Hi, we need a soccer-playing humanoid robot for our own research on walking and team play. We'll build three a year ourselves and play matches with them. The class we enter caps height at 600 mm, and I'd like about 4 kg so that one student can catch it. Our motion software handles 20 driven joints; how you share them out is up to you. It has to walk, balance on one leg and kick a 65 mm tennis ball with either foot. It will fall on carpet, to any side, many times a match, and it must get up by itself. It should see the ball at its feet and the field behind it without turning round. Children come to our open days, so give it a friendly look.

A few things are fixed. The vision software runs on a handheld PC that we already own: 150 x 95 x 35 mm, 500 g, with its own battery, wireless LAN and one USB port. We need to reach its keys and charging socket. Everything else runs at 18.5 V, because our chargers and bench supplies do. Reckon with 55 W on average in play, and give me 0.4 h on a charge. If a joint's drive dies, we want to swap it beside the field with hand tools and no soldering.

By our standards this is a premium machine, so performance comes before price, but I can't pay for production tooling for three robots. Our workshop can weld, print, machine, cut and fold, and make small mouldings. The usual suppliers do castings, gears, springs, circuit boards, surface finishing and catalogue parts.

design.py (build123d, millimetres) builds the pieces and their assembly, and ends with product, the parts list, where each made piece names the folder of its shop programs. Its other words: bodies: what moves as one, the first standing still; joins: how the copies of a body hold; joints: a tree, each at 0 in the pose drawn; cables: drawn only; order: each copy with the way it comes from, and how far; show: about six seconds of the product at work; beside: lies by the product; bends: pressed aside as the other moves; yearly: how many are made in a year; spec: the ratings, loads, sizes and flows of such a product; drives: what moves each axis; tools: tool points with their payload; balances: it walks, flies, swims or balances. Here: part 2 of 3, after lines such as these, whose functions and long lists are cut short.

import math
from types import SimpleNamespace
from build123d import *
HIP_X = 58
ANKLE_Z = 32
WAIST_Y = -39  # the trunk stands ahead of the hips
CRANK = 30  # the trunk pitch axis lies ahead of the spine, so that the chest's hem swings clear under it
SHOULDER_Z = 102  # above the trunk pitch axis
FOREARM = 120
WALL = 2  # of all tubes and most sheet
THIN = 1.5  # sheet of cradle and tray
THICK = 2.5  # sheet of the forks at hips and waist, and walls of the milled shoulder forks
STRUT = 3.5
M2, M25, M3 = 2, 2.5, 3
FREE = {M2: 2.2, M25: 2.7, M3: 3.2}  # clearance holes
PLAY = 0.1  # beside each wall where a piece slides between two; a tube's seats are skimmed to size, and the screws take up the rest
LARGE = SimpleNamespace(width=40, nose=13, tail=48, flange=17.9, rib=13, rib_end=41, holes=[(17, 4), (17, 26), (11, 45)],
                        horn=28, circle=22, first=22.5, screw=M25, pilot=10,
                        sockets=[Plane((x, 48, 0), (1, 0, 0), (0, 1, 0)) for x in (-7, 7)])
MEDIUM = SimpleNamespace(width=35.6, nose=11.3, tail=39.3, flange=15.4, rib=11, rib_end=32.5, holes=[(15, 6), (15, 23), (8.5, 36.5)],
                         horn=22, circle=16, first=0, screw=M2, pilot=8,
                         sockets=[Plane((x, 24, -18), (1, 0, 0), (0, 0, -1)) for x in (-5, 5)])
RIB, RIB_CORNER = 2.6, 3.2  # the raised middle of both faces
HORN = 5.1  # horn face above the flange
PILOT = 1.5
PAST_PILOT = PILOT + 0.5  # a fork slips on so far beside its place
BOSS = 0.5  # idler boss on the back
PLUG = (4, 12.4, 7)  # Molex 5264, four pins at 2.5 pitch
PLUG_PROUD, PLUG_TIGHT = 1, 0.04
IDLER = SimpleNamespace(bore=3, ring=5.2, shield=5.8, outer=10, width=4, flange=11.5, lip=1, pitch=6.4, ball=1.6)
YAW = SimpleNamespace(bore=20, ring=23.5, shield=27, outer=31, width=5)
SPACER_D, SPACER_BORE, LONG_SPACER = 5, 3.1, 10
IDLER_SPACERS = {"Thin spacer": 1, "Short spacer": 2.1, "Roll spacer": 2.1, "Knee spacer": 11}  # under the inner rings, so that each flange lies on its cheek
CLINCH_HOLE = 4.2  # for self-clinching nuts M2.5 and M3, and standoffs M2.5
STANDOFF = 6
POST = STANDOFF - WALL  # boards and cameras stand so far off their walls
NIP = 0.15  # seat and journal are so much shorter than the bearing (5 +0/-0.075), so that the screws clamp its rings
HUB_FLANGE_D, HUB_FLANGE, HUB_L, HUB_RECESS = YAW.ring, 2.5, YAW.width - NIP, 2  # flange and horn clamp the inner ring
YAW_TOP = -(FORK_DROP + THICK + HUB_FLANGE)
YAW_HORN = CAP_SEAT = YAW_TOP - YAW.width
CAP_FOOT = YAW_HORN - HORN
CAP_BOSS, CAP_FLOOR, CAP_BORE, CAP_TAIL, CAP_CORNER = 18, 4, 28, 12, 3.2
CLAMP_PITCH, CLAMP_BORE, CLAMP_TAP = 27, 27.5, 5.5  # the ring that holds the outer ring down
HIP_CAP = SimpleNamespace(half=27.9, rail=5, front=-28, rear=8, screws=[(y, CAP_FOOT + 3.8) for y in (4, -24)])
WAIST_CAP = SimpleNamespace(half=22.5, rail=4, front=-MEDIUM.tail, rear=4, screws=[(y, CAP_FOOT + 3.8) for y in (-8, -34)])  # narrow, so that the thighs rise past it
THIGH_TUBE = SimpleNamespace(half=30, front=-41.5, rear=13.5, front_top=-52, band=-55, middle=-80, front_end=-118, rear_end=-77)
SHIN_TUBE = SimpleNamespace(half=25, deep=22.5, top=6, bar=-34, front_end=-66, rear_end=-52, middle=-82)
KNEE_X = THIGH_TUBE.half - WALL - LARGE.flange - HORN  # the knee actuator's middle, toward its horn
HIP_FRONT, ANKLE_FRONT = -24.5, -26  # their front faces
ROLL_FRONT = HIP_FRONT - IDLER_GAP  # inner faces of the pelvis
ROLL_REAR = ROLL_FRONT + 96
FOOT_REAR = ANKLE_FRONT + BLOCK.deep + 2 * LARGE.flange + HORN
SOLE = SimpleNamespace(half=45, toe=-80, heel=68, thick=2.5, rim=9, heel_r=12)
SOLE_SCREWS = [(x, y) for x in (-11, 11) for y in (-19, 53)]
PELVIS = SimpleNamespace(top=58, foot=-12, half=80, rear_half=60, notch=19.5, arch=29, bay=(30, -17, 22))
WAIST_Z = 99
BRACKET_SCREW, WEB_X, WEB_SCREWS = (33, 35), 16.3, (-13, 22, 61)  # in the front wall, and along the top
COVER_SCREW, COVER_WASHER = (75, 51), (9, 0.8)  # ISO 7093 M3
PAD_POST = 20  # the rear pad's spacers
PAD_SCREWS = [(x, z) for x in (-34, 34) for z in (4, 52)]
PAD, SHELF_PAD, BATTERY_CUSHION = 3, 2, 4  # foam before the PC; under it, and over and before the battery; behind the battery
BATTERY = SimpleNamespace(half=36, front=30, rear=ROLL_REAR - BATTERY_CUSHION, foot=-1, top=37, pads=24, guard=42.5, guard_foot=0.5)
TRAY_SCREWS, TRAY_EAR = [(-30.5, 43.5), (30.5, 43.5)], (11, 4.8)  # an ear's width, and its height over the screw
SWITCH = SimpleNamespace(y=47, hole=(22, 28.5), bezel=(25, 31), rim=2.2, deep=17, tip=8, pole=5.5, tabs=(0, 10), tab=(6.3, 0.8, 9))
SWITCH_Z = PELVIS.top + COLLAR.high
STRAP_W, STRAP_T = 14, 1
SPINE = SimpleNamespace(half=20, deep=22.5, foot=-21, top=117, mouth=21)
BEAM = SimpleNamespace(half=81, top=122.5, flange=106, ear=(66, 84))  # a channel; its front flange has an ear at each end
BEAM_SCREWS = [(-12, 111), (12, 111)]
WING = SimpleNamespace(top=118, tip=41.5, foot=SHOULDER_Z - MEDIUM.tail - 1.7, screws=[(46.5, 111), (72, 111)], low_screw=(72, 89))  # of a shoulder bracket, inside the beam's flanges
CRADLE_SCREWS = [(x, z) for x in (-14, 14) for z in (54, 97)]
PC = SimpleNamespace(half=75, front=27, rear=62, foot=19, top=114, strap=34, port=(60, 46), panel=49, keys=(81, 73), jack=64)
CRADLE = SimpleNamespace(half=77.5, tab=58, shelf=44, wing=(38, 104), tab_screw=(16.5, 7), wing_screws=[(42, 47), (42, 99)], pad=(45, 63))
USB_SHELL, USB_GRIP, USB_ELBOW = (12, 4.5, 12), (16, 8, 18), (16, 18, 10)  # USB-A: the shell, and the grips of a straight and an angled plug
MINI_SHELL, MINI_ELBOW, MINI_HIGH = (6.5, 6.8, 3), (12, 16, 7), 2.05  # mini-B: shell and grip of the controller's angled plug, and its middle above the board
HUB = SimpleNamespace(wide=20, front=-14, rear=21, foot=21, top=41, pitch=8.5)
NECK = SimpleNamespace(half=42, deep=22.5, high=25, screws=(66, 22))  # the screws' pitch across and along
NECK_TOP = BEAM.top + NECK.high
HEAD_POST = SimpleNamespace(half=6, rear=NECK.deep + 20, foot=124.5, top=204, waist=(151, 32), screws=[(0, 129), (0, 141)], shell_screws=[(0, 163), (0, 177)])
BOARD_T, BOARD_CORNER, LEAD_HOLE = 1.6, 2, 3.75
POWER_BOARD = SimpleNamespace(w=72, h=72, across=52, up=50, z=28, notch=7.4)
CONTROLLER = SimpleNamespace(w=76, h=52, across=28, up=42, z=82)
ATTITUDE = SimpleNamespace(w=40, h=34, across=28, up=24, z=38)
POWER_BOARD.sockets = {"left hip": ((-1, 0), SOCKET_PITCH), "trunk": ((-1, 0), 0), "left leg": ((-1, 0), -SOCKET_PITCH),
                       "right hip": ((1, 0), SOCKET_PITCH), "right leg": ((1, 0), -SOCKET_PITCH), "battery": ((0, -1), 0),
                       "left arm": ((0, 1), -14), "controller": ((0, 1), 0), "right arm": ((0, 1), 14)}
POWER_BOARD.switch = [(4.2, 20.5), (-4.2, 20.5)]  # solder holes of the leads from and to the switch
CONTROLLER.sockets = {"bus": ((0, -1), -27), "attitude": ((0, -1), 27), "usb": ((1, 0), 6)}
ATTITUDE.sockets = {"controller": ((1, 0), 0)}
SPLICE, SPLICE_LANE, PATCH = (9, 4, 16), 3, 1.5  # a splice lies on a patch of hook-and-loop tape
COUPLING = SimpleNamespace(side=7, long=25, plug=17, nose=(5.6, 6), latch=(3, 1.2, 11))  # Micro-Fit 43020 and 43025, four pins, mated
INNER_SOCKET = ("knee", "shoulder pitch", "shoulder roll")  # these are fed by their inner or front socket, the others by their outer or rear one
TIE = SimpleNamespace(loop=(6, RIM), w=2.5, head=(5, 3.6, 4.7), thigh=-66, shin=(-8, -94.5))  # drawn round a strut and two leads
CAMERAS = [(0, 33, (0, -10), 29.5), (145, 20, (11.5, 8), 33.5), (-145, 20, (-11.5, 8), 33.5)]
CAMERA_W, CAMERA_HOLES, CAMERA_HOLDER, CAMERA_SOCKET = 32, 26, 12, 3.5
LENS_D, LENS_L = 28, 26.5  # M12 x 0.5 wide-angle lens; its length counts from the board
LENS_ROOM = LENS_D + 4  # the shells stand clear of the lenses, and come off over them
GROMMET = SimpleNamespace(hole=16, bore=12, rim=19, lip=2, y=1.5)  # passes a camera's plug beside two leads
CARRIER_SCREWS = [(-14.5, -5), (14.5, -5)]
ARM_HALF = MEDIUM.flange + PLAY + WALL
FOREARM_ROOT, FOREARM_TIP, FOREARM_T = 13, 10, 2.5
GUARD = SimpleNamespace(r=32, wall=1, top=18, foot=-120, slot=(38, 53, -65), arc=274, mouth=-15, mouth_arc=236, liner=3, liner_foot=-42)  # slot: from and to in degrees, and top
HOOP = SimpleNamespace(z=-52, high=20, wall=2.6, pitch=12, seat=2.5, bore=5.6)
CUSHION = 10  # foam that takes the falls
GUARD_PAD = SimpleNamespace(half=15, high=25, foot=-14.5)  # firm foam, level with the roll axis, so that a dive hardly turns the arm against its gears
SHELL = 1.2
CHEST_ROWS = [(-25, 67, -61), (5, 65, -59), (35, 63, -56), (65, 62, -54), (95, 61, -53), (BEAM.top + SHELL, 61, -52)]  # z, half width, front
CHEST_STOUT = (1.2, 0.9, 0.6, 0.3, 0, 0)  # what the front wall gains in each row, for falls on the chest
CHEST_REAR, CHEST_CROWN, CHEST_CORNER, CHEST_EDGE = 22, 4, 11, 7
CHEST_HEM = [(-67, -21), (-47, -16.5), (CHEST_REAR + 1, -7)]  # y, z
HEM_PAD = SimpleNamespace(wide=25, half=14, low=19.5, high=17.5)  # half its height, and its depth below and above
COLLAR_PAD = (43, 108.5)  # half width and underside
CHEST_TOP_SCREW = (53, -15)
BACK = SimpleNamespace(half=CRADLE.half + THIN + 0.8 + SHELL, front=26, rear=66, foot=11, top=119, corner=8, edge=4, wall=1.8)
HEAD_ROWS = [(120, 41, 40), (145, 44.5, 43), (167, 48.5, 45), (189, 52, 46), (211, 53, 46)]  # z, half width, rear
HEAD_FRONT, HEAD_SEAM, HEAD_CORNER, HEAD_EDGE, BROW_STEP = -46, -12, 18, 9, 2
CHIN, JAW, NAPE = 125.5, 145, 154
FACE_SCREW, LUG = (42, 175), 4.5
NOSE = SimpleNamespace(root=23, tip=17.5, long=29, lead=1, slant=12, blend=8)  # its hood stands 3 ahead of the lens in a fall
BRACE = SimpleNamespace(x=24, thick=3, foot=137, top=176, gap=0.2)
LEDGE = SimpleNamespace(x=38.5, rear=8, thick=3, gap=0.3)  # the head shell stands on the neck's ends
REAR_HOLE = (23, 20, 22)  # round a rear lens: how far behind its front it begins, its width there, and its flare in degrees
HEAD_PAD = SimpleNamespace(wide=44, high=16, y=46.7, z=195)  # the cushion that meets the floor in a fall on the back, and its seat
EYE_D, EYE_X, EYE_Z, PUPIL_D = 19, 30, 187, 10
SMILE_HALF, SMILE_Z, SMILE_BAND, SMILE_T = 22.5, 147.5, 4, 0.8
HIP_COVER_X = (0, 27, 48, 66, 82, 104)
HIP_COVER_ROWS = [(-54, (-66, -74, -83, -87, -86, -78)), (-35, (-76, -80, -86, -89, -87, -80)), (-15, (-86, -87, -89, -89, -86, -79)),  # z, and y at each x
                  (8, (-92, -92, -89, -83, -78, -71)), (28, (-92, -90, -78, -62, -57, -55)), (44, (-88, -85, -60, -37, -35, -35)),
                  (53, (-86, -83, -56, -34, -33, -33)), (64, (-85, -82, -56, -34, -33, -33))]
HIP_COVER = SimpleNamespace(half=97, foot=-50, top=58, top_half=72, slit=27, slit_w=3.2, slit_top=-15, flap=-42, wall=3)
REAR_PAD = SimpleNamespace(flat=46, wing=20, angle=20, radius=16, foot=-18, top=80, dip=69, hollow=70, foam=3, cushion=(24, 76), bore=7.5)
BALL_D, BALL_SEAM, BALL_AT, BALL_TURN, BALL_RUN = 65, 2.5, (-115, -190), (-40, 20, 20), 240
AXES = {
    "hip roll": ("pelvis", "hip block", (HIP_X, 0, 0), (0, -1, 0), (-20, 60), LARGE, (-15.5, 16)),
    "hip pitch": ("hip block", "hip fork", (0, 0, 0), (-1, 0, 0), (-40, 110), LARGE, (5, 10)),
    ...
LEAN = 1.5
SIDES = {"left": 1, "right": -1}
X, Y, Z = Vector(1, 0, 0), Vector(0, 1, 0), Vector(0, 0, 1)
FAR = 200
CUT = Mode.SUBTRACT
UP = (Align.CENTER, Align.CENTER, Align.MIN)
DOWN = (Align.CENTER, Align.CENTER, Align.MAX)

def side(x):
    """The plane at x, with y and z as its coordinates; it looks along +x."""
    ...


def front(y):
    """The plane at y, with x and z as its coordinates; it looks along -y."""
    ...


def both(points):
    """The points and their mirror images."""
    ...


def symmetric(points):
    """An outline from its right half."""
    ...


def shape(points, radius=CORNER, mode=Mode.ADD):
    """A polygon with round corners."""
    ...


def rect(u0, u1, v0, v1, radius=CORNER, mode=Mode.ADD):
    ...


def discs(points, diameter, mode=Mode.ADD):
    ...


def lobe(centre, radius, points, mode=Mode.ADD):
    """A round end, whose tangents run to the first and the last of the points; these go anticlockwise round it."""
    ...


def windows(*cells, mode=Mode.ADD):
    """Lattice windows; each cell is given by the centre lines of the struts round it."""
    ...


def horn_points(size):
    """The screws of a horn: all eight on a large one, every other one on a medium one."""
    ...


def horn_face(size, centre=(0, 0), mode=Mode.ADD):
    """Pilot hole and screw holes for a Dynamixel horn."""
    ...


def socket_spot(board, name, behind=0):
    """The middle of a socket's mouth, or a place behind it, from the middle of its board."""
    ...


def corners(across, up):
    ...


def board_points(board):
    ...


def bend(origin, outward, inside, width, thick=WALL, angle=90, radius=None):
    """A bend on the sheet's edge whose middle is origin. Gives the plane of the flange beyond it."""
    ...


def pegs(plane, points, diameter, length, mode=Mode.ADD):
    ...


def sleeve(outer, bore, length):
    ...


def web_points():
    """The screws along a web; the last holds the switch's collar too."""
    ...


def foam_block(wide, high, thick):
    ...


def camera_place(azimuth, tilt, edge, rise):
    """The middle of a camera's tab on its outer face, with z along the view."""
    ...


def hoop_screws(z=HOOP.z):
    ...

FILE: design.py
def make_forearm():
    tip = FOREARM - FOREARM_TIP
    half = lambda y: FOREARM_ROOT + (FOREARM_TIP - FOREARM_ROOT) * y / tip - STRUT / 2
    with BuildPart() as forearm:
        with BuildSketch():
            Circle(FOREARM_ROOT)
            lobe((0, tip), FOREARM_TIP, [(-FOREARM_ROOT, 0), (FOREARM_ROOT, 0)])
            horn_face(MEDIUM, mode=CUT)
            for a, b in (((12, 12), (34, 46)), ((34, 46), (82, 70)), ((82, 70), (tip + 5, tip + 5))):
                windows([(-half(a[0]), a[0]), (half(a[1]), a[1]), (half(b[1]), b[1]), (-half(b[0]), b[0])], mode=CUT)
        extrude(amount=FOREARM_T)
    return forearm.part


def wrap(outer, thick, low, high, arc):
    """A band round the z axis, with its middle toward +x."""
    with BuildSketch(Plane.XZ.rotated((0, 0, -arc / 2))) as section:
        rect(outer - thick, outer, low, high, 0)
    revolve(section.sketch, Axis.Z, arc)


def make_arm_guard_left():
    g = GUARD
    with BuildPart() as guard:
        wrap(g.r, g.wall, g.foot, g.mouth, g.arc)
        wrap(g.r, g.wall, g.mouth, g.top, g.mouth_arc)
        pegs(front(g.r), hoop_screws(), HOOP.bore, g.r / 2, CUT)  # for the hoop's screws
        with BuildSketch(Plane.XZ.rotated((0, 0, -g.slot[1]))):  # slot for the folding forearm
            rect(1, FAR, -FAR, g.slot[2], 0)
        revolve(axis=Axis.Z, revolution_arc=g.slot[1] - g.slot[0], mode=CUT)
    return guard.part


def make_arm_guard_right():
    return mirror(make_arm_guard_left(), Plane.YZ)


def make_guard_liner():
    g = GUARD
    with BuildPart() as liner:
        wrap(g.r - g.wall, g.liner, g.liner_foot, g.top, g.mouth_arc)
    return liner.part


def make_guard_pad():  # backs the guard at the shoulder
    with BuildPart() as pad:
        with BuildSketch():
            Circle(GUARD.r - GUARD.wall - GUARD.liner)
            rect(MEDIUM.width / 2, FAR, -GUARD_PAD.half, GUARD_PAD.half, 0, Mode.INTERSECT)
        extrude(amount=GUARD_PAD.high)
    return pad.part


def make_guard_hoop():
    r, half = GUARD.r - GUARD.wall, HOOP.high / 2
    with BuildPart() as hoop:
        wrap(r, HOOP.wall, -half, half, GUARD.arc)
        with BuildSketch(Plane.XY.offset(-half)):
            rect(-4.5, 4.5, ARM_HALF, r - HOOP.wall / 2, 0)
        extrude(amount=HOOP.high)
        pegs(front(r), hoop_screws(0), FREE[M25], r, CUT)
        pegs(front(r), hoop_screws(0), HOOP.bore, r - ARM_HALF - HOOP.seat, CUT)
    return hoop.part


# Covers

def chest_body(inset):
    """The chest's outer form, or with an inset the room inside it."""
    with BuildPart() as body:
        for k, (z, half, y) in enumerate(CHEST_ROWS):
            x, y, z = half - inset, y + inset + CHEST_STOUT[k] * bool(inset), z - inset * (k in (0, len(CHEST_ROWS) - 1))
            with BuildSketch(Plane.XY.offset(z)) as row:
                with BuildLine():
                    ThreePointArc((-x, y), (0, y - CHEST_CROWN), (x, y))
                    Polyline((x, y), (x, 2 * CHEST_REAR + inset), (-x, 2 * CHEST_REAR + inset), (-x, y))
                make_face()
                fillet(row.vertices().group_by(Axis.Y)[0], CHEST_CORNER - inset)
        loft()
        fillet(body.edges().group_by(Axis.Z)[-1].filter_by(lambda e: e.center().Y < 2 * CHEST_REAR - 1), CHEST_EDGE - inset)
    return body.part


def make_chest_cover():
    outer, room, seat = chest_body(0), chest_body(SHELL), CHEST_ROWS[1][1] + 0.5
    with BuildPart() as cover:
        add(outer)
        add(room, mode=CUT)
        with BuildSketch(side(0)):  # open behind, and round the shoulders
            rect(CHEST_REAR, FAR, -FAR, FAR, 0)
            with BuildLine():
                Spline(*CHEST_HEM)
                Polyline(CHEST_HEM[-1], (CHEST_HEM[-1][0], -FAR), (CHEST_HEM[0][0], -FAR), CHEST_HEM[0])
            make_face()
            rect(-SPINE.deep - WALL - 1, FAR, SHOULDER_Z - MEDIUM.tail - 7, FAR, 6)
        extrude(amount=FAR, both=True, mode=CUT)
        with BuildSketch(Plane.XY.offset(BEAM.top)):  # tabs on the shoulder beam
            for s in (-1, 1):
                rect(s * (CHEST_TOP_SCREW[0] - 9), s * (CHEST_TOP_SCREW[0] + 4), -30, CHEST_TOP_SCREW[1] + 5, 3)
        extrude(amount=SHELL)
        pegs(Plane.XY.offset(BEAM.top), both([CHEST_TOP_SCREW]), FREE[M25], SHELL, CUT)
        for s in (-1, 1):
            pegs(side(s * CRADLE.tab), [CRADLE.tab_screw], 9, s * (seat - CRADLE.tab))
            pegs(side(s * CRADLE.tab), [CRADLE.tab_screw], FREE[M25], s * 20, CUT)
    return cover.part


def make_hem_pad():  # backs the chest cover against the trunk pitch actuator
    p = HEM_PAD
    with BuildPart() as pad:
        with BuildSketch():
            shape([(0, -p.half), (0, p.half), (-p.high, p.half), (-p.low, -p.half)], 1)
        extrude(amount=p.wide)
    return pad.part


def make_collar_pad():
    half, face, (_, wide, y) = COLLAR_PAD[0], -SPINE.deep - PLAY - WALL, CHEST_ROWS[-1]
    crown = y + SHELL - CHEST_CROWN
    edge = crown + CHEST_CROWN * (half / wide) ** 2
    with BuildPart() as pad:
        with BuildSketch():
            with BuildLine():
                ThreePointArc((-half, edge), (0, crown), (half, edge))
                Polyline((half, edge), (half, face), (-half, face), (-half, edge))
            make_face()
            rect(-16, 16, face - 3, 0, 1, CUT)  # clears the beam's screws
        extrude(amount=CUSHION)
    return pad.part


def make_back_cover():
    b = BACK
    with BuildPart() as cover:
        with BuildSketch(front(b.rear)):
            rect(-b.half, b.half, b.foot, b.top, b.corner)
        extrude(amount=b.rear - b.front)
        chamfer(cover.edges().group_by(Axis.Y)[-1], b.edge)
        offset(amount=-SHELL, openings=cover.faces().sort_by(Axis.Y)[0], kind=Kind.INTERSECTION)
        with BuildSketch(front(b.rear)):  # the back is thicker than the sides, against knocks
            rect(b.edge - b.half, b.half - b.edge, b.foot + b.edge, b.top - b.edge, b.corner - b.edge)
        extrude(amount=b.wall)
        for s in (-1, 1):
            pegs(side(s * (CRADLE.half + THIN)), CRADLE.wing_screws, 8, s * 1.5)
            pegs(side(s * b.half), CRADLE.wing_screws, FREE[M25], -s * 5, CUT)
        with BuildSketch(front(b.rear)):  # vents for the PC
            with Locations((0, (b.foot + b.top) / 2)), GridLocations(8, 42, 6, 2):
                SlotOverall(32, 3, rotation=90)
        extrude(amount=b.wall, mode=CUT)
        with BuildSketch(side(-b.half)):  # a finger reaches the PC's keys, and the charger its socket
            rect(PC.panel - 11, PC.panel + 11, PC.jack - 8, PC.keys[0] + 8, 5)
        extrude(amount=SHELL, mode=CUT)
        with BuildSketch(Plane.XY.offset(b.foot)):  # for the hub's plug
            rect(PC.port[0] - USB_ELBOW[0] / 2 - 1, PC.port[0] + USB_ELBOW[0] / 2 + 1, 0, PC.port[1] + 6, 3)
        extrude(amount=SHELL, mode=CUT)
    return cover.part


def head_body(inset, drop=0):
    """The head's outer form, or with an inset the room inside it."""
    with BuildPart() as body:
        for k, (z, half, rear) in enumerate(HEAD_ROWS):
            with BuildSketch(Plane.XY.offset(z - (inset + drop) * (k == len(HEAD_ROWS) - 1) - inset * (k == 0))):
                rect(inset - half, half - inset, HEAD_FRONT + inset, rear - inset, HEAD_CORNER - inset)
        loft()
        fillet(body.edges().group_by(Axis.Z)[-1], HEAD_EDGE - inset)
    return body.part


def lens_front(camera):
    return camera_place(*camera) * Pos(0, 0, POST + BOARD_T + LENS_L)


def head_lugs(depth, drop):
    """The blocks for the screws across the seam, forward from it."""
    (x, z), within = FACE_SCREW, head_body(SHELL / 2, drop)
    with BuildPart() as lugs:
        with BuildSketch(front(HEAD_SEAM)):
            for s in (-1, 1):
                lobe((s * x, z), LUG, [(s * (x + 4 * LUG), z - s * 3 * LUG), (s * (x + 4 * LUG), z + s * 3 * LUG)])
        extrude(amount=depth)
        add(within, mode=Mode.INTERSECT)
    return lugs.part


def nose_hood():
    n = NOSE
    with BuildPart() as hood:
        with Locations((0, 0, n.lead)):
            Cone(n.root, n.tip, n.long, align=DOWN)
        split(bisect_by=Plane(Location((0, n.tip - 2, n.lead), (n.slant, 0, 0))), keep=Keep.BOTTOM)
    return hood.part


def smile_corners(band):
    for s in (-1, 1):
        SlotCenterPoint((s * (SMILE_HALF + 0.5), 0), (s * (SMILE_HALF + 3.5), -3), band)


def make_face_shell():
    outer, room, nose = head_body(0, BROW_STEP), head_body(SHELL, BROW_STEP), lens_front(CAMERAS[0])
    lugs, hood, b, neck = head_lugs(HEAD_SEAM - HEAD_FRONT, BROW_STEP), nose * nose_hood(), BRACE, -NECK.deep - BRACE.gap
    with BuildPart() as face:
        add(outer)
        add(hood)
        fillet(face.edges().sort_by_distance((0, HEAD_FRONT, EYE_Z))[0], NOSE.blend)  # where the nose rises between the eyes
        with BuildSketch(front(HEAD_FRONT)), Locations((0, SMILE_Z)):  # flats for the corners of the smile
            smile_corners(SMILE_BAND + 1)
        extrude(amount=NOSE.blend, mode=CUT)
        add(room, mode=CUT)
        with Locations(nose * Pos(0, 0, -9)):
            Cone(LENS_D / 2 + 7, LENS_ROOM / 2, 19, align=DOWN, mode=CUT)
        pegs(Plane(nose * Pos(0, 0, 5)), [(0, 0)], LENS_ROOM, -25, CUT)
        with BuildSketch(Plane(nose)):  # the lens's way out when the face is drawn forward
            Circle(LENS_D / 2 + 1.5)
        extrude(amount=25, dir=Y, mode=CUT)
        with BuildSketch(side(0)):
            rect(HEAD_SEAM, FAR, 0, 2 * FAR, 0)
        extrude(amount=FAR, both=True, mode=CUT)
        with BuildSketch(front(0)):  # jaw and chin
            rect(-FAR, FAR, 0, JAW, 0)
            with BuildLine():
                ThreePointArc((-38, JAW), (0, CHIN), (38, JAW))
                Line((38, JAW), (-38, JAW))
            make_face(mode=CUT)
        extrude(amount=FAR, mode=CUT)
        add(lugs)
        with BuildSketch(side(b.x), side(-b.x - b.thick)):  # braces that lead a blow on the nose into the neck
            shape([(HEAD_FRONT + SHELL / 2, b.foot), (neck, b.foot), (neck, NECK_TOP), (HEAD_FRONT + SHELL / 2, b.top)], 0)
        extrude(amount=b.thick)
        pegs(front(HEAD_SEAM), both([FACE_SCREW]), FREE[M3], FAR, CUT)
        pegs(front(HEAD_SEAM - 3), both([FACE_SCREW]), 6.6, FAR, CUT)
    return face.part


def make_head_shell():
    outer, room, within, rear, lugs = head_body(0), head_body(SHELL), head_body(SHELL / 2), HEAD_ROWS[1][2] + 0.5, head_lugs(-2 * LUG, 0)
    p, pad, end = HEAD_POST, HEAD_PAD, NECK.half + LEDGE.gap
    with BuildPart() as ribs:
        with BuildSketch(Plane.XY.offset(NAPE)):  # lies on the post, and spreads its push behind the cushion
            rect(-p.half - 2, p.half + 2, p.rear, FAR, 0)
        extrude(amount=FAR)
        with BuildSketch(Plane.XY.offset(pad.z - pad.high / 2)):
            shape(symmetric([(p.half + 2, p.rear), (pad.wide / 2 + 8, pad.y - SHELL)]), 0)
        extrude(amount=FAR)
        with BuildSketch(front(HEAD_SEAM)):  # ledges on the neck
            for s in (-1, 1):
                shape([(s * x, z) for x, z in [(end, JAW), (end, NECK_TOP), (LEDGE.x, NECK_TOP), (LEDGE.x, NECK_TOP + LEDGE.thick), (LEDGE.x + 12, NECK_TOP + 15), (LEDGE.x + 12, JAW)]], 0)
        extrude(amount=HEAD_SEAM - LEDGE.rear)
        with BuildSketch(front(LEDGE.rear)):  # a frame from ledge to ledge
            rect(-FAR, FAR, NECK_TOP, 2 * FAR, 0)
            shape(symmetric([(LEDGE.x, NECK_TOP - 10), (HEAD_ROWS[-1][1] - 5, HEAD_ROWS[-1][0] - 5)]), HEAD_EDGE - 3, CUT)
        extrude(amount=-LEDGE.thick)
        add(within, mode=Mode.INTERSECT)
    with BuildPart() as shell:
        add(outer)
        with BuildSketch(front(pad.y)):  # flat seats for the cushion and the screws
            with Locations((0, pad.z)):
                RectangleRounded(pad.wide + 1, pad.high + 1, 3.5)
            discs(p.shell_screws, 8)
        extrude(amount=4)
        add(room, mode=CUT)
        with BuildSketch(side(0)):
            shape([(HEAD_SEAM, 2 * FAR), (HEAD_SEAM, JAW), (LEDGE.rear, JAW), (rear, NAPE), (FAR, NAPE), (FAR, 0), (-FAR, 0), (-FAR, 2 * FAR)], 0)
        extrude(amount=FAR, both=True, mode=CUT)
        add(ribs.part)
        pegs(front(p.rear), p.shell_screws, FREE[M25], -10, CUT)
        add(lugs)
        pegs(front(HEAD_SEAM), both([FACE_SCREW]), 2.4, -2 * LUG, CUT)
        for camera in CAMERAS[1:]:  # open below, so that the shell lifts off over the lenses
            with BuildSketch(Plane(lens_front(camera) * Pos(0, 0, -REAR_HOLE[0]))):
                SlotCenterPoint((0, -LENS_D / 2), (0, 0), REAR_HOLE[1])
            extrude(amount=REAR_HOLE[0] + 5, taper=-REAR_HOLE[2], mode=CUT)
    return shell.part


def make_head_cushion():
    return foam_block(HEAD_PAD.wide, HEAD_PAD.high, CUSHION)


def make_smile():
    half, band = SMILE_HALF, SMILE_BAND
    with BuildPart() as smile:
        with BuildSketch():
            for dip in (6.5, 17):
                SlotArc(Edge.make_three_point_arc((-half, 0), (0, -dip), (half, 0)), band)
            smile_corners(band)
            offset(amount=0.5)
            offset(amount=-0.5)
        extrude(amount=SMILE_T)
    return smile.part


def hip_sections():
    return [Edge.make_spline([Vector(x, y, z) for x, y in symmetric(list(zip(HIP_COVER_X, ys))[::-1])]) for z, ys in HIP_COVER_ROWS]


def hip_skin():
    """The hip cover's outside: it bulges round the waist, and its top corners lie on the pelvis."""
    return Shell.make_loft([Wire([section]) for section in hip_sections()]).face()


def hip_outline():
    c = HIP_COVER
    with BuildSketch() as outline:
        with BuildLine():
            Polyline((0, c.flap), (c.slit - c.slit_w / 2, c.flap), (c.slit - c.slit_w / 2, c.slit_top))
            TangentArc((c.slit - c.slit_w / 2, c.slit_top), (c.slit + c.slit_w / 2, c.slit_top), tangent=(0, 1))
            Polyline((c.slit + c.slit_w / 2, c.slit_top), (c.slit + c.slit_w / 2, c.foot), (c.half, c.foot), (c.half, -5))
            Spline((c.half, -5), (c.half - 4, 24), (c.half - 14, 50), (c.top_half, c.top), tangents=((0, 1), (-1, 0)))
            Line((c.top_half, c.top), (0, c.top))
            mirror(about=Plane.YZ)
        make_face()
        fillet(outline.vertices().filter_by(lambda v: v.Y < c.flap + 1 and abs(v.X) > 1), 2)
        discs(both([COVER_SCREW]), SPACER_D, CUT)
    return outline.sketch


def make_hip_cover():  # soft foam rubber: a rising thigh turns its flap up, and it springs back
    outline, skin = hip_outline(), hip_skin()
    with BuildPart() as cover:
        thicken(skin, HIP_COVER.wall)
        extrude(front(-10) * outline, FAR, mode=Mode.INTERSECT)
    return cover.part


def pad_layer(inner, thick, radius, margin):
    """A layer of the rear pad: a flat middle and two wings bent forward. Its inner face lies at y = inner."""
    p = REAR_PAD
    foot, top = p.foot + margin, p.top - margin
    with BuildSketch(front(inner)) as middle:
        rect(-p.flat, p.flat, foot, top, 0)
        discs([(0, p.dip - margin + p.hollow)], 2 * p.hollow, CUT)
    extrude(middle.sketch, -thick)
    for s in (-1, 1):
        with BuildSketch(bend((s * p.flat, inner, (foot + top) / 2), s * X, -Y, top - foot, thick, p.angle, radius)) as wing:
            rect((foot - top) / 2, (top - foot) / 2, 0, p.wing - margin, 0)
            fillet(wing.vertices().group_by(Axis.Y)[-1], p.wing - margin - 3)
        extrude(wing.sketch, -thick)


def make_rear_pad():
    inner = ROLL_REAR + WALL + PAD_POST
    with BuildPart() as pad:
        pad_layer(inner, WALL, REAR_PAD.radius, 0)
        pegs(front(inner), PAD_SCREWS, FREE[M3], -WALL, CUT)
    return pad.part


def make_rear_foam():
    p = REAR_PAD
    inner = ROLL_REAR + WALL + PAD_POST - p.foam
    with BuildPart() as foam:
        pad_layer(inner, p.foam, p.radius - p.foam, 1)
        pegs(front(inner), PAD_SCREWS, p.bore, -p.foam, CUT)
    return foam.part


def make_rear_cushion():  # takes a fall on the back; the screws' heads lie deep in it
    p = REAR_PAD
    with BuildPart() as cushion:
        with BuildSketch():
            RectangleRounded(*p.cushion, 8)
            discs([(0, z - POWER_BOARD.z) for x, z in PAD_SCREWS if x > 0], p.bore, CUT)
        extrude(amount=CUSHION)
    return cushion.part


# Bought parts

def make_plug(tight=PLUG_TIGHT):
    w, h, deep = PLUG
    with BuildPart() as plug:
        with BuildSketch(Plane.XY.offset(-deep)):
            Rectangle(w + tight, h)
            with Locations(*[(w / 2, y) for y in (-4.5, 4.5)]):
                Rectangle(1.2, 1)  # keys
        extrude(amount=deep + PLUG_PROUD)
    return plug.part


def make_case(size):
    s, half, socket = size, size.width / 2, make_plug(0)
    with BuildPart() as case:
        with BuildSketch() as plan:
            shape(symmetric([(half - 5, -s.nose), (half, 5 - s.nose), (half, s.tail - 4), (half - 4, s.tail)]), 0)
        extrude(amount=s.flange, both=True)
        chamfer(case.edges().group_by(Axis.Z)[0] + case.edges().group_by(Axis.Z)[-1], 0.8)
        with BuildSketch(Plane.XY.offset(s.flange - 8), Plane.XY.offset(7.4 - s.flange)):  # seams of gear cap and bottom
            Rectangle(FAR, FAR)
            offset(plan.sketch, -0.4, kind=Kind.INTERSECTION, mode=CUT)
        extrude(amount=0.6, mode=CUT)
        with BuildSketch(side(-half), side(half - 1)):  # channels behind the flange nuts
            for _, y in s.holes[:2]:
                rect(y - 2.5, y + 2.5, 4 - s.flange, s.flange - 4, 0)
        extrude(amount=1, mode=CUT)
        with BuildSketch(Plane.XY.offset(s.flange)):
            rect(-s.rib, s.rib, 0, s.rib_end, RIB_CORNER)
            Circle(s.horn / 2 + 0.5, mode=CUT)
        extrude(amount=RIB)
        with BuildSketch(Plane.XY.offset(-s.flange)):
            rect(-s.rib, s.rib, -8, s.rib_end, RIB_CORNER)
        extrude(amount=-RIB)
        pegs(Plane.XY.offset(-s.flange - RIB), [(0, 0)], SPACER_D, -BOSS)
        pegs(Plane.XY.offset(-s.flange - RIB - BOSS), [(0, 0)], M3, 10, CUT)
        pegs(Plane.XY.offset(s.flange), [(0, 0)], 8.06, -10, CUT)
        for k in (-1, 1):
            pegs(Plane.XY.offset(k * s.flange), both(s.holes), M25, -k * 6, CUT)
        with Locations(*s.sockets):
            add(socket, mode=CUT)
    return case.part


def case_threads(size):
    back = -size.flange - RIB - BOSS
    return [{"male": False, "d": M3, "pitch": 0.5, "from": [0, 0, back], "to": [0, 0, back + 10]},
            *[{"male": False, "d": M25, "pitch": 0.45, "from": [x, y, k * size.flange], "to": [x, y, k * (size.flange - 6)]} for x, y in both(size.holes) for k in (-1, 1)]]


def make_horn(size):
    s, face = size, size.flange + HORN
    with BuildPart() as horn:
        pegs(Plane.XY.offset(face), [(0, 0)], s.horn, 0.2 - HORN)
        pegs(Plane.XY.offset(face), [(0, 0)], s.pilot - 0.04, PILOT)
        chamfer(horn.edges().group_by(Axis.Z)[-1], 0.3)
        pegs(Plane.XY.offset(face), [(0, 0)], 8, -HORN - 9.9)  # output shaft
        with BuildSketch(Plane.XY.offset(face)), PolarLocations(s.circle / 2, 8, s.first):
            Circle(s.screw / 2)
        extrude(amount=-HORN, mode=CUT)
        with BuildSketch(Plane.XY.offset(face + PILOT)):
            RegularPolygon(1, 6, major_radius=False)  # centre screw
        extrude(amount=-1.5, mode=CUT)
    return horn.part


def horn_threads(size):
    spots = [place.position for place in PolarLocations(size.circle / 2, 8, size.first)]
    return [{"male": False, "d": size.screw, "pitch": {M2: 0.4, M25: 0.45}[size.screw], "from": [p.X, p.Y, size.flange + HORN], "to": [p.X, p.Y, size.flange + 0.2]} for p in spots]


def make_screw(standard, d, length):
    head, high, key = {("ISO7380", M25): (4.7, 1.4, 1.5), ("ISO7380", M3): (5.7, 1.65, 2), ("ISO4762", M2): (3.8, 2, 1.5), ("ISO4762", M3): (5.5, 3, 2.5),
                       ("ISO10642", M25): (5.6, 0, 1.5), ("TAPPING", 2.9): (5.5, 2.4, 2)}[standard, d]
    crown = {"ISO7380": [(d / 2, 0), (head / 2, 0), (head / 2, 0.2), (0.4 * head, 0.6 * high), (0.7 * key, high)],
             "ISO4762": [(d / 2, 0), (head / 2, 0), (head / 2, high)],
             "ISO10642": [(d / 2, (d - head) / 2), (head / 2, 0)],
             "TAPPING": [(d / 2, 0), (head / 2, 0), (head / 2, 1.3), (1.8, high)]}[standard]
    with BuildPart() as screw:
        with BuildSketch(Plane.XZ):
            shape([(0, -length), (d / 2, -length), *crown, (0, high)], 0)
        revolve(axis=Axis.Z)
        with BuildSketch(Plane.XY.offset(high)):
            RegularPolygon(key / 2, 6, major_radius=False)
        extrude(amount=-0.55 * key, mode=CUT)
    return screw.part


def make_clinch_nut(d):
    with BuildPart() as nut:
        Cylinder(6.3 / 2, 1.5, align=UP)
        Cylinder(CLINCH_HOLE / 2, 0.9, align=DOWN)
        Cylinder(d / 2, 5, mode=CUT)
    return nut.part


def ball_race(play=0, mode=Mode.ADD):
    with Locations((0, 0, IDLER.width / 2)):
        Torus(IDLER.pitch / 2, IDLER.ball / 2 + play, mode=mode)


def make_idler_inner_ring():  # with its row of balls
    with BuildPart() as ring:
        add(sleeve(IDLER.ring, IDLER.bore, IDLER.width))
        ball_race()
    return ring.part


def make_idler_outer_ring():  # with its shields
    with BuildPart() as ring:
        Cylinder(IDLER.outer / 2, IDLER.width, align=UP)
        pegs(Plane.XY.offset(IDLER.width), [(0, 0)], IDLER.flange, -IDLER.lip)
        Hole(IDLER.shield / 2)
        ball_race(0.05, CUT)
    return ring.part


def make_grommet():
    g = GROMMET
    with BuildPart() as grommet:
        pegs(Plane.XY.offset(-g.lip), [(0, 0)], g.rim, WALL + 2 * g.lip)
        fillet(grommet.edges().filter_by(GeomType.CIRCLE), 0.6)
        with BuildSketch():
            Circle(g.rim)
            Circle(g.hole / 2, mode=CUT)
        extrude(amount=WALL, mode=CUT)
        Hole(g.bore / 2)
    return grommet.part


def make_battery():
    b = BATTERY
    with BuildPart() as pack:
        with BuildSketch(side(-b.half)):
            rect(b.front + SHELF_PAD, b.rear, b.foot, b.top - SHELF_PAD, 3)
        extrude(amount=2 * b.half)
    return pack.part


def make_strap(points):
    with BuildPart() as strap:
        with BuildSketch():
            shape(points, 0)
            offset(amount=STRAP_T)
            shape(points, 0, CUT)
        extrude(amount=STRAP_W / 2, both=True)
    return strap.part


def make_battery_strap():
    return make_strap(symmetric([(BATTERY.half, BATTERY.foot), (BATTERY.half, BATTERY.top + THIN)]))


def make_pc_strap():  # it leaves the cradle under the shoulder beam's flange
    foot, edge = PC.foot - SHELF_PAD - THIN, CRADLE.wing[1]
    return make_strap([(SPINE.deep, foot), (PC.rear, foot), (PC.rear, PC.top), (PC.front, PC.top), (PC.front, edge), (SPINE.deep, edge)])


def make_cable_tie(u, v):
    t = STRAP_T
    with BuildPart() as tie:
        with BuildSketch():
            RectangleRounded(u + 2 * t, v + 2 * t, t)
            Rectangle(u, v, mode=CUT)
        extrude(amount=TIE.w / 2, both=True)
        with Locations((0, (v + TIE.head[1]) / 2, 0)):
            Box(*TIE.head)
            with Locations((0, t / 2, 0)):  # slot of the ratchet
                Box(TIE.head[0] - 2 * t, TIE.head[1] - t, TIE.w + 0.6, mode=CUT)
    return tie.part


def make_switch():
    s = SWITCH
    wide, long = (size - 0.3 for size in s.hole)
    with BuildPart() as body:
        with BuildSketch():
            RectangleRounded(*s.bezel, 1)
        extrude(amount=s.rim)
        chamfer(body.edges().group_by(Axis.Z)[-1], 0.5)
        Box(wide, long, s.deep, align=DOWN)
        with BuildSketch(side(0)):  # sprung wings
            for k in (-1, 1):
                shape([(k * (long / 2 - 1), -WALL), (k * (long / 2 + 0.7), -WALL), (k * (long / 2 + 0.7), -WALL - 0.9), (k * (long / 2 - 0.1), -11), (k * (long / 2 - 1), -11)], 0)
        extrude(amount=5, both=True)
        with Locations((0, 0, -5.6)):  # the rocker's well
            Box(wide - 1.4, long - 2, s.deep, align=UP, mode=CUT)
        pegs(side(0.3 - wide / 2), [(0, s.rim / 2)], 1.3, wide - 0.6, CUT)
        with Locations(*[(x, y, -s.deep) for x, y in both([(s.pole, y) for y in s.tabs])]):
            Box(*s.tab, align=DOWN)
    return body.part


def make_rocker():
    s, pivot = SWITCH, Plane.YZ.location * Pos(0, SWITCH.rim / 2) * Rot(Z=SWITCH.tip)
    r, top = s.hole[1] / 2 - 1.3, s.rim / 2 + 0.3
    with BuildPart() as rocker:
        with BuildSketch(Plane(pivot)):
            Circle(r)
            shape(symmetric([(0, top), (r, top + r * math.tan(math.radians(s.tip))), (r, -2)]), 0, Mode.INTERSECT)
        extrude(amount=s.hole[0] / 2 - 1, both=True)
        with Locations(pivot):
            Cylinder(0.6, s.hole[0] - 1)
    return rocker.part


def make_splice():
    with BuildPart() as sleeve:
        with BuildSketch():
            RectangleRounded(*SPLICE[:2], 1.5)
        extrude(amount=SPLICE[2] / 2, both=True)
    return sleeve.part


def make_patch():
    with BuildPart() as patch:
        Box(SPLICE[0], PATCH, SPLICE[2])
    return patch.part


def make_line_plug():
    c, (nose, deep) = COUPLING, COUPLING.nose
    with BuildPart() as plug:
        with Locations((0, 0, c.long / 2 - c.plug)):
            Box(c.side, c.side, c.plug, align=UP)
            Box(nose, nose, deep, align=UP, mode=CUT)
    return plug.part


def make_line_socket():
    c, (nose, deep), (wide, thick, long) = COUPLING, COUPLING.nose, COUPLING.latch
    with BuildPart() as socket:
        with Locations((0, 0, c.long / 2 - c.plug)):
            Box(c.side, c.side, c.long - c.plug, align=DOWN)
            Box(nose + PLUG_TIGHT, nose, deep, align=UP)
        with Locations((0, -c.side / 2, -c.long / 2)):
            Box(wide, thick, long, align=(Align.CENTER, Align.MAX, Align.MIN))  # the latch
    return socket.part


def make_usb_plug(grip, tight=PLUG_TIGHT):
    with BuildPart() as plug:
        with BuildSketch():
            with Locations((0, (USB_GRIP[1] - grip[1]) / 2)):
                RectangleRounded(*grip[:2], 2)
        extrude(amount=grip[2])
        Box(USB_SHELL[0] + tight, USB_SHELL[1] + tight, USB_SHELL[2], align=DOWN)
    return plug.part


def make_mini_plug():
    out, long, thick = MINI_ELBOW
    with BuildPart() as plug:
        with BuildSketch():
            rect(0, out, out / 2 - long, out / 2)
        extrude(amount=thick / 2, both=True)
        with BuildSketch(side(0)):
            Rectangle(*MINI_SHELL[1:])
            offset(amount=-0.4, mode=CUT)
        extrude(amount=-MINI_SHELL[0])
    return plug.part


def hub_ports():
    h = HUB
    return [Pos(SPINE.half + h.wide / 2, (h.front + h.rear) / 2 + k * h.pitch, h.top) for k in (1.5, 0.5, -0.5, -1.5)]


def make_usb_hub():
    h = HUB
    with BuildPart() as hub:
        with BuildSketch(side(SPINE.half)):
            rect(h.front, h.rear, h.foot, h.top, 1)
        extrude(amount=h.wide)
        with Locations(*hub_ports()):
            Box(*USB_SHELL, align=DOWN, mode=CUT)
    return hub.part

def make_pc():
    middle = (PC.foot + PC.top) / 2
    with BuildPart() as pc:
        with BuildSketch(front(PC.rear)):
            rect(-PC.half, PC.half, PC.foot, PC.top, 8)
        extrude(amount=PC.rear - PC.front)
        chamfer(pc.edges().group_by(Axis.Y)[-1], 3)
        with BuildSketch(front(PC.rear)):  # screen
            rect(-50, 50, middle - 30, middle + 30, 1)
        extrude(amount=0.8, mode=CUT)
        with Locations((*PC.port, PC.foot)):
            Box(*USB_SHELL, align=UP, mode=CUT)
        pegs(side(-PC.half), [(PC.panel, z) for z in PC.keys], 6, -1)  # the power key, and the key that starts and stops play
        pegs(side(-PC.half), [(PC.panel, PC.jack)], 5.5, 9, CUT)  # charging socket
    return pc.part


def make_camera():
    with BuildPart() as camera:
        with BuildSketch():
            RectangleRounded(CAMERA_W, CAMERA_W, 2)
            with GridLocations(CAMERA_HOLES, CAMERA_HOLES, 2, 2):
                Circle(FREE[M25] / 2, mode=CUT)
        extrude(amount=BOARD_T)
        Box(9, 5, CAMERA_SOCKET, align=DOWN)  # lead socket
        with Locations((0, 0, BOARD_T)):
            Box(18, 18, 4, align=UP)
            Cylinder(8, CAMERA_HOLDER, align=UP)
        pegs(Plane.XY.offset(BOARD_T + CAMERA_HOLDER), [(0, 0)], 12, -9, CUT)
    return camera.part


def make_lens():
    r = LENS_D / 2
    with BuildPart() as lens:
        with BuildSketch(Plane.XZ):
            shape([(0, 5), (6, 5), (6, CAMERA_HOLDER), (8, CAMERA_HOLDER), (8, 16), (r, 20), (r, LENS_L - 0.8), (r - 0.8, LENS_L),
                   (r - 3.6, LENS_L), (r - 3.6, LENS_L - 1.5), (r - 3, LENS_L - 2), (r - 3, LENS_L - 3), (0, LENS_L - 3)], 0)
        revolve(axis=Axis.Z)
    return lens.part


def dome(diameter, edge, crown):
    with BuildPart() as cap:
        with BuildSketch(Plane.XZ):
            with BuildLine():
                Polyline((0, crown), (0, 0), (diameter / 2, 0), (diameter / 2, edge))
                TangentArc((0, crown), (diameter / 2, edge), tangent=(1, 0))
            make_face()
        revolve(axis=Axis.Z)
    return cap.part


def make_eye():
    with BuildPart() as eye:
        Cylinder(EYE_D / 2, 2.5, align=UP)
        fillet(eye.edges().group_by(Axis.Z)[-1], 1.5)
        pegs(Plane.XY.offset(1.5), [(0, -2)], PUPIL_D, 0.7, CUT)
        pegs(Plane.XY.offset(1.5), [(0, -2)], PUPIL_D - 0.8, 1, CUT)
    return eye.part


def make_ball():
    r = (BALL_D + BALL_SEAM / 2) / math.sqrt(8)
    with BuildPart() as ball:
        Sphere(BALL_D / 2)
        for k in range(4):  # the seam: four half circles
            with BuildSketch(Plane((0, 0, 0), (1, 0, 0), (0, 0, 1)).rotated((0, 0, 90 * k))) as groove:
                discs([(r, r)], BALL_SEAM)
            revolve(groove.sketch, Axis((0, 0, 0), (Rot(Z=90 * k) * Pos((-1) ** k, 0, 0)).position), 180, mode=CUT)
    return ball.part



frames, joints, drives, drawn = {"pelvis": Rot(Y=-LEAN)}, [], [], {}
for hand, s in SIDES.items():
    for name, (parent, link, (x, y, z), (ax, ay, az), span, size, pose) in AXES.items():
        if len(pose) == 2:
            name, link, parent = f"{hand} {name}", f"{hand} {link}", parent if parent in frames else f"{hand} {parent}"
        elif s < 0:
            continue
        angle, axis = pose[s < 0], (ax, s * ay, s * az)
        drawn[name] = angle
        behind = Y * (CRANK if link == "chest" else 0)
        frames[link] = frames[parent] * Location((s * x, y, z), axis, angle) * Pos(behind)
        joints.append({"name": name, "type": "hinge", "on": parent, "moves": link, "at": -behind, "axis": axis, "range": [end - angle for end in span]})
lift = Pos(0, 0, ANKLE_Z - frames["left foot"].position.Z)
frames = {link: lift * frame for link, frame in frames.items()}


def spot(link, point):
    return [round(v, 3) for v in (frames[link] * Pos(point)).position]


def way(link, vector):
    return [round(v, 5) for v in (frames[link] * Pos(vector)).position - frames[link].position]


for joint in joints:
    joint.update(at=spot(joint["moves"], joint["at"]), axis=way(joint["moves"], joint["axis"]))


# Placing the copies, in the order of assembly. The leads go in with their plugs, and their far ends are plugged in before the covers close

places, bodies, joins, units = {}, {link: [] for link in frames}, [], {}
SCREWS = {  # those that go into metal are set with medium thread locker, except at the hard covers
    "Frame screw": ("ISO7380", M25, 6), "Cap screw": ("ISO7380", M25, 8), "Side screw": ("ISO7380", M25, 12), "Knee screw": ("ISO7380", M25, 16),
    "Cradle screw": ("ISO7380", M25, 5), "Sunk screw": ("ISO10642", M25, 6), "Horn screw": ("ISO4762", M2, 6), "Hub screw": ("ISO4762", M2, 14),
    "Idler screw": ("ISO7380", M3, 12), "Roll idler screw": ("ISO7380", M3, 10), "Knee idler screw": ("ISO7380", M3, 20), "Pad screw": ("ISO7380", M3, 25),
    "Hip cover screw": ("ISO7380", M3, 6),
    "Face screw": ("TAPPING", 2.9, 9.5),
}


def copy(piece, link, place=Location()):
    """Places a copy in a link's frame, and gives its name."""
    places.setdefault(piece, []).append(frames[link] * place)
    bodies[link].append(f"{piece}-{len(places[piece])}")
    return bodies[link][-1]


def seat(origin, out, tail):
    """A place whose z points along out and whose y along tail."""
    return Plane(origin, tail.cross(out), out).location


def put(names, link=None, *moves):
    """A step of the order; the moves lead from the place outward, in the link's axes."""
    step = {"put": [names] if isinstance(names, str) else list(names)}
    if len(moves) == 1:
        step.update({"from": way(link, moves[0].normalized()), "travel": round(moves[0].length, 2)})
    elif moves:
        step["path"] = [way(link, move) for move in moves]
    return step


def out_of(place):
    return Plane(place).z_dir


def screws(piece, link, face, points):
    """Screws whose heads bear on the z = 0 of face."""
    return put([copy(piece, link, face * Pos(*p)) for p in points], link, out_of(face) * (SCREWS[piece][2] + 2))


def facing(plane, s):
    """The plane's place, turned over if s is negative; points are then given by over()."""
    return plane.location * Rot(Y=0 if s > 0 else 180)


def over(points, s):
    return [(s * u, v) for u, v in points]


def forward(y):
    return facing(front(y), 1)


def rearward(y):
    return facing(front(y), -1)


def downward(z):
    return facing(Plane.XY.offset(z), -1)


# No thread is cut in a thin wall. For each piece: what is pressed in, from which face, where, and its way out of the tube
CLINCHED = {
    **{block: [("Clinch nut", rearward(y + WALL), [(0, 0)], -Z * 25)] for block, y in (("Hip block", HIP_FRONT), ("Ankle block", ANKLE_FRONT))},
    "Foot bracket": [("Frame nut", Pos(0, 0, SOLE.thick + WALL - ANKLE_Z), SOLE_SCREWS, Z * 45)],
    "Pelvis": [("Frame nut", rearward(ROLL_FRONT), both([BRACKET_SCREW]), -Z * 70), ("Clinch nut", rearward(ROLL_FRONT), both([COVER_SCREW]), -Z * 70),
               ("Clinch nut", forward(ROLL_REAR), PAD_SCREWS, -Z * 70), ("Standoff", forward(ROLL_REAR), board_points(POWER_BOARD), -Z * 70)],
    **{f"Waist bracket {hand}": [("Frame nut", downward(PELVIS.top - 2 * WALL), over(web_points(), -s), -Z * 20)] for hand, s in SIDES.items()},
    "Battery tray": [("Frame nut", forward(ROLL_REAR - THIN), TRAY_SCREWS, Z * 10)],
    "Spine": [("Standoff", rearward(WALL - SPINE.deep), [*board_points(CONTROLLER), *board_points(ATTITUDE)], Z * 100),
              ("Frame nut", rearward(WALL - SPINE.deep), BEAM_SCREWS, Z * 15), ("Frame nut", forward(SPINE.deep - WALL), [*CRADLE_SCREWS, *BEAM_SCREWS], Z * 70)],
    "Shoulder beam": [("Frame nut", downward(BEAM.top - WALL), [*corners(*NECK.screws), *both([CHEST_TOP_SCREW])], -Z * 60)],
    "Shoulder bracket": [("Frame nut", facing(front(s * (SPINE.deep - WALL)), s), over([*WING.screws, WING.low_screw], s), -X * 45) for s in (-1, 1)],
    "Head post": [("Frame nut", forward(HEAD_POST.rear - WALL), HEAD_POST.shell_screws, -Y * 20)],
    "Neck": [("Frame nut", downward(NECK_TOP - WALL), CARRIER_SCREWS, X * 60), ("Frame nut", forward(NECK.deep - WALL), HEAD_POST.screws, X * 60)],
    "Camera carrier": [("Standoff", camera_place(*camera) * downward(-WALL), corners(CAMERA_HOLES, CAMERA_HOLES), Z * 45) for camera in CAMERAS],
    "PC cradle": [("Frame nut", facing(side(s * x), -s), over(points, -s), way_out * 30) for s in (-1, 1)
                  for x, points, way_out in ((CRADLE.half, CRADLE.wing_screws, Y), (CRADLE.tab - THIN, [CRADLE.tab_screw], -Y))],
    "Upper arm": [("Frame nut", forward(ARM_HALF - WALL), hoop_screws(), Z * 65)],
}


# The splices, by the actuator that each lies on: the place on its case, the way out of that, and the way along it, for the left side
SPLICES = {"hip roll": (Vector(HIP_X + LARGE.width / 2, 50, 36), X, -Y), "knee": (Vector(LARGE.flange + RIB - KNEE_X, 6, -12), X, -Z),
           "ankle roll": (Vector(LARGE.width / 2, 48, -4), X, Y), "shoulder pitch": (Vector(66, 0, SHOULDER_Z - MEDIUM.tail), -Z, X),
           "shoulder roll": (Vector(-MEDIUM.width / 2, 7, -28), -X, Z)}
# The couplings that part the trunks to the ankles and to the arms: their link, and likewise their places
COUPLINGS = {"ankle": ("shin", Vector(SHIN_TUBE.half, *TIE.shin), X, (Y - Z).normalized()), "upper arm": ("upper arm", Vector(-MEDIUM.width / 2 - PATCH, -10, -30), -X, Z)}


def handed(vector, s):
    return Vector(s * vector.X, vector.Y, vector.Z)


def on_patch(name, holder, link, point, off, along):
    """The steps that lay a splice or coupling on hook-and-loop tape. The tape's halves are stuck on, and part by hand."""
    patch = copy("Patch", link, seat(point + off * PATCH / 2, along, off))
    joins.extend([[patch, holder, "glue"], [name, patch, "glue"]])
    return [put(patch, link, off * 5), put(name, link, off * 5)]


def coupling(name, hand):
    """A trunk's coupling, its latch outward. Gives its place, its plug and the step that plugs the socket in."""
    link, s = f"{hand} {COUPLINGS[name][0]}", SIDES[hand]
    point, off, along = (handed(v, s) for v in COUPLINGS[name][1:])
    place = seat(point + off * COUPLING.side / 2, along, -off)
    plug, socket = copy("Line plug", link, place), copy("Line socket", link, place)
    joins.append([socket, plug, "press"])  # it holds by its latch
    return place, plug, put(socket, link, -along * 8)


def actuator(joint, size, link, horn_link, origin, out, tail):
    """An actuator whose case is on link. Gives its place, that of its horn, its two copies and the steps that plug it in."""
    kind, at = "Large" if size is LARGE else "Medium", seat(origin, out, tail)
    shaft = Plane(frames[horn_link].inverse() * frames[link] * at)
    horn = Plane(shaft.origin, min((X, Y, Z), key=lambda v: round(abs(v.dot(shaft.z_dir)), 3)), shaft.z_dir).location
    pair = [copy(f"{kind} actuator", link, at), copy(f"{kind} horn", horn_link, horn)]
    hand = SIDES.get(joint.split()[0], 1)
    socket = sorted((at * socket.location for socket in size.sockets), key=lambda place: hand * place.position.X + place.position.Y)[not joint.endswith(INNER_SOCKET)]
    plug = copy("Bus plug", link, socket)
    joins.append([plug, pair[0], "press"])  # plugs hold by their friction locks
    steps = [put(pair), put(plug, link, out_of(socket) * 10)]
    if (name := joint.partition(" ")[2]) in SPLICES:
        point, off, along = (handed(v, hand) for v in SPLICES[name])
        splice = copy("Splice", link, seat(point + off * (PATCH + SPLICE[1] / 2), along, off))
        steps += on_patch(splice, pair[0], link, point, off, along)  # so that no plug takes the pull of a trunk
    # The peak is the holding torque; a third of it is taken as what can be kept up
    drives.append({"joint": joint, "by": pair, **({"rated": 2.1, "peak": 6.3, "speed": 380} if size is LARGE else {"rated": 1.2, "peak": 3.7, "speed": 470})})
    units[joint] = SimpleNamespace(size=size, link=link, horn_link=horn_link, at=at, horn=horn, pair=pair, socket=socket, steps=steps)
    return units[joint]


def group(name, *steps):
    return {"group": name, "steps": list(steps)}


def fitted(unit, *moves):
    """The steps that bring an actuator, with its leads plugged in, to its place."""
    return [group(unit.pair[0], *unit.steps), put(f"@{unit.pair[0]}", unit.link, *moves)]


def case_screws(unit, rows, faces=(1, -1), piece="Frame screw", grip=WALL + PLAY):
    points = both([unit.size.holes[k] for k in rows])
    return [screws(piece, unit.link, unit.at * facing(Plane.XY.offset(s * (unit.size.flange + grip)), s), points) for s in faces]


def horn_screws(unit, piece=None, grip=WALL):
    piece = piece or ("Frame screw" if unit.size is LARGE else "Horn screw")
    return screws(piece, unit.horn_link, unit.horn * Pos(0, 0, unit.size.flange + HORN + grip), horn_points(unit.size))


def bearing(kind, inner_link, outer_link, place):
    """A bearing that stands on place, in the inner ring's link."""
    return [copy(f"{kind} inner ring", inner_link, place), copy(f"{kind} outer ring", outer_link, frames[outer_link].inverse() * frames[inner_link] * place)]


def idler(link, fork_link, face, spacer, screw="Idler screw"):
    """The bearing opposite a horn. Its inner ring is screwed to face on a spacer, which draws its flange to the cheek; without the screw it comes out."""
    place = face * Pos(0, 0, IDLER_SPACERS[spacer])
    return [put(copy(spacer, link, face), link, out_of(face) * 20), put(bearing("Idler", link, fork_link, place), link, out_of(face) * 8),
            screws(screw, link, place * Pos(0, 0, IDLER.width), [(0, 0)])]


def back_of(unit):
    return unit.at * Pos(0, 0, -unit.size.flange - RIB - BOSS) * Rot(Y=180)


def nutted(piece, link, *moves, turn=0):
    """Places a piece with its clinched nuts and standoffs, turned about z. Gives its name and the steps."""
    name = copy(piece, link, Rot(Z=turn))
    steps = [put(name)]
    for kind, face, points, away in CLINCHED[piece]:
        face, away = Rot(Z=turn) * face, away.rotate(Axis.Z, turn)
        pressed = [copy(kind, link, face * Pos(*p) * Rot(X=180 * (kind == "Standoff"))) for p in points]
        joins.extend([nut, name, "press"] for nut in pressed)
        steps.append(put(pressed, link, out_of(face) * (STANDOFF + 3 if kind == "Standoff" else 4), away))
    return name, [group(name, *steps), put(f"@{name}", link, *moves)] if moves else steps


def on_posts(piece, link, face, points):
    """A board on the standoffs of face."""
    return [put(copy(piece, link, face * Pos(0, 0, POST)), link, out_of(face) * 8), screws("Frame screw", link, face * Pos(0, 0, POST + BOARD_T), points)]


def board_on(piece, board, link, y, out):
    board.link, board.face = link, seat((0, y, board.z), out, Z)
    return on_posts(piece, link, board.face, corners(board.across, board.up))


def yaw_unit(joint, kind, link, fork_link, origin, s):
    """Cap, bearing and actuator on link, hub and fork on fork_link; the fork's horn cheek lies toward s. Gives the steps."""
    base, turn = Pos(origin), Rot(Z=0 if s > 0 else 180)
    unit = actuator(joint, MEDIUM, link, fork_link, Vector(origin) + Z * (CAP_FOOT - MEDIUM.flange), Z, -Y)
    cap, hub, fork = copy(f"{kind} cap", link, base), copy("Yaw hub", fork_link, Pos(0, 0, YAW_HORN + NIP)), copy(f"{kind} fork", fork_link, turn)
    return [put(cap), put(bearing("Yaw", fork_link, link, Pos(0, 0, CAP_SEAT)), link, Z * 10), put(copy("Clamp ring", link, base * Pos(0, 0, YAW_TOP)), link, Z * 5),
            screws("Sunk screw", link, base * Pos(0, 0, YAW_TOP + WALL), corners(CLAMP_PITCH, CLAMP_PITCH)),
            put(hub, link, Z * 12), *fitted(unit, -Z * 12), *case_screws(unit, (1, 2), (1,), "Cap screw", CAP_FLOOR),
            put(fork, link, Z * 10), horn_screws(unit, "Hub screw", YAW.width + HUB_FLANGE + THICK)]


def cap_screws(size, link, origin, x):
    return [screws("Frame screw", link, Pos(origin) * facing(side(s * x), s), over(size.screws, s)) for s in (-1, 1)]


def leg(hand, s):
    """The steps that build a leg and hang it in the pelvis. The horns of knee and ankle face inward, those of the hips outward."""
    hip, fork_link, thigh, shin, ankle, foot = (f"{hand} {link}" for link in ("hip block", "hip fork", "thigh", "shin", "ankle block", "foot"))

    roll = actuator(f"{hand} hip roll", LARGE, "pelvis", hip, (s * HIP_X, ROLL_REAR - WALL - LARGE.flange, 0), -Y, Z)
    pitch = actuator(f"{hand} hip pitch", LARGE, hip, fork_link, (0, 0, 0), s * X, Z)
    hip_steps = [*nutted("Hip block", hip)[1], *fitted(roll, Y * 10), horn_screws(roll), *fitted(pitch, -Z * 70), *case_screws(pitch, (1, 2))]

    thigh_steps = [*yaw_unit(f"{hand} hip yaw", "Yaw", thigh, fork_link, (0, 0, 0), s), put(copy(f"Thigh {hand}", thigh), thigh, -Z * 60),
                   *cap_screws(HIP_CAP, thigh, (0, 0, 0), THIGH_TUBE.half)]

    knee = actuator(f"{hand} knee", LARGE, shin, thigh, (-s * KNEE_X, 0, 0), -s * X, -Z)
    posts = [copy("Long spacer", shin, knee.at * Pos(u, v, -LARGE.flange - LONG_SPACER)) for u, v in both(LARGE.holes[2:])]
    shin_steps = [put(copy(f"Shin {hand}", shin)), *fitted(knee, Z * 60), *case_screws(knee, (0, 1, 2), (1,)), put(posts, shin, -Z * 100),
                  *case_screws(knee, (2,), (-1,), "Knee screw", LONG_SPACER + PLAY + WALL)]

    tilt = actuator(f"{hand} ankle roll", LARGE, ankle, foot, (0, FOOT_REAR - HORN - LARGE.flange, 0), Y, Z)
    rock = actuator(f"{hand} ankle pitch", LARGE, ankle, shin, (0, 0, 0), -s * X, Z)
    sole = copy("Sole", foot, Pos(0, 0, -ANKLE_Z))
    toe = copy("Toe strip", foot, Pos(0, SOLE.toe, SOLE.thick - ANKLE_Z))
    joins.append([toe, sole, "glue"])
    ankle_steps = [*nutted("Ankle block", ankle)[1], *fitted(tilt, Y * 10), *case_screws(tilt, (0, 2), (-1,), grip=WALL), *fitted(rock, -Z * 65), *case_screws(rock, (1, 2)),
                   *nutted("Foot bracket", foot, Y * PAST_PILOT, -Z * 40)[1], horn_screws(tilt), *idler(ankle, foot, forward(ANKLE_FRONT), "Roll spacer", "Roll idler screw")]

    steps = [*thigh_steps,
             group(f"{hand} hip", *hip_steps), put(f"@{hand} hip", fork_link, -s * X * PAST_PILOT, Z * 40),
             horn_screws(pitch, grip=THICK), *idler(hip, fork_link, back_of(pitch), "Short spacer"),
             group(f"{hand} shin", *shin_steps), put(f"@{hand} shin", thigh, s * X * PAST_PILOT, -Z * 50),
             horn_screws(knee), *idler(shin, thigh, back_of(knee), "Knee spacer", "Knee idler screw"),
             group(f"{hand} ankle", *ankle_steps), put(f"@{hand} ankle", shin, s * X * (PILOT + 0.2), -Z * 80),
             horn_screws(rock), *idler(ankle, shin, back_of(rock), "Thin spacer"),
             put(sole, foot, -Z * 10), screws("Sunk screw", foot, Pos(0, 0, -ANKLE_Z) * Rot(Y=180), SOLE_SCREWS), put(toe, foot, -Y * 15),
             put(copy("Roll shim", "pelvis", forward(ROLL_REAR) * Pos(s * HIP_X, 0)), "pelvis", Y * 10)]
    hanging = [*case_screws(roll, (0, 1, 2), (-1,), "Cap screw", 2 * WALL), *idler(hip, "pelvis", forward(HIP_FRONT), "Roll spacer", "Roll idler screw")]
    joins.append([f"Idler outer ring-{len(places['Idler outer ring'])}", "Pelvis-1", "glue"])  # a leg comes out when its spacer is slid from behind the bearing
    return [group(f"{hand} leg", *steps), put(f"@{hand} leg", "pelvis", -Z * 65), *hanging]


def hips():
    """Battery tray, waist, switch and power board. Gives the tray and the steps."""
    link, rear, top, origin = "pelvis", ROLL_REAR + WALL, Pos(0, SWITCH.y, SWITCH_Z), (0, WAIST_Y, WAIST_Z)
    tray, steps = nutted("Battery tray", link, -Y * 2, -Z * 65)
    waist = yaw_unit("trunk yaw", "Waist", link, "waist", origin, 1)
    for hand, s in SIDES.items():
        waist += nutted(f"Waist bracket {hand}", link, s * X * 20)[1]
    waist += cap_screws(WAIST_CAP, link, origin, WAIST_CAP.half + WALL)
    frames["rocker"], bodies["rocker"] = frames[link], []
    collar, switch = copy("Switch collar", link, Pos(0, SWITCH.y, PELVIS.top)), [copy("Power switch", link, top), copy("Switch rocker", "rocker", top)]
    joins.append([switch[0], collar, "snap"])
    joints.append({"name": "power switch", "type": "hinge", "on": link, "moves": "rocker", "at": spot(link, top.position + Z * SWITCH.rim / 2), "axis": way(link, -X),
                   "range": [0, 2 * SWITCH.tip], "holds_by": switch})
    return tray, [*steps, screws("Cradle screw", link, rearward(rear), TRAY_SCREWS), group("waist", *waist), put("@waist", link, -Y * 105),
                  screws("Frame screw", link, Pos(0, 0, PELVIS.top), both(web_points()[:-1])), screws("Frame screw", link, forward(ROLL_FRONT - 2 * WALL), both([BRACKET_SCREW])),
                  put(collar, link, Z * 10), screws("Cap screw", link, Pos(0, 0, PELVIS.top + WALL), both(web_points()[-1:])), put(switch, link, Z * 30),
                  *board_on("Power board", POWER_BOARD, link, rear, Y)]


def serial_plug():
    return CONTROLLER.face * Pos(*socket_spot(CONTROLLER, "usb", -0.5), POST + BOARD_T + MINI_HIGH)
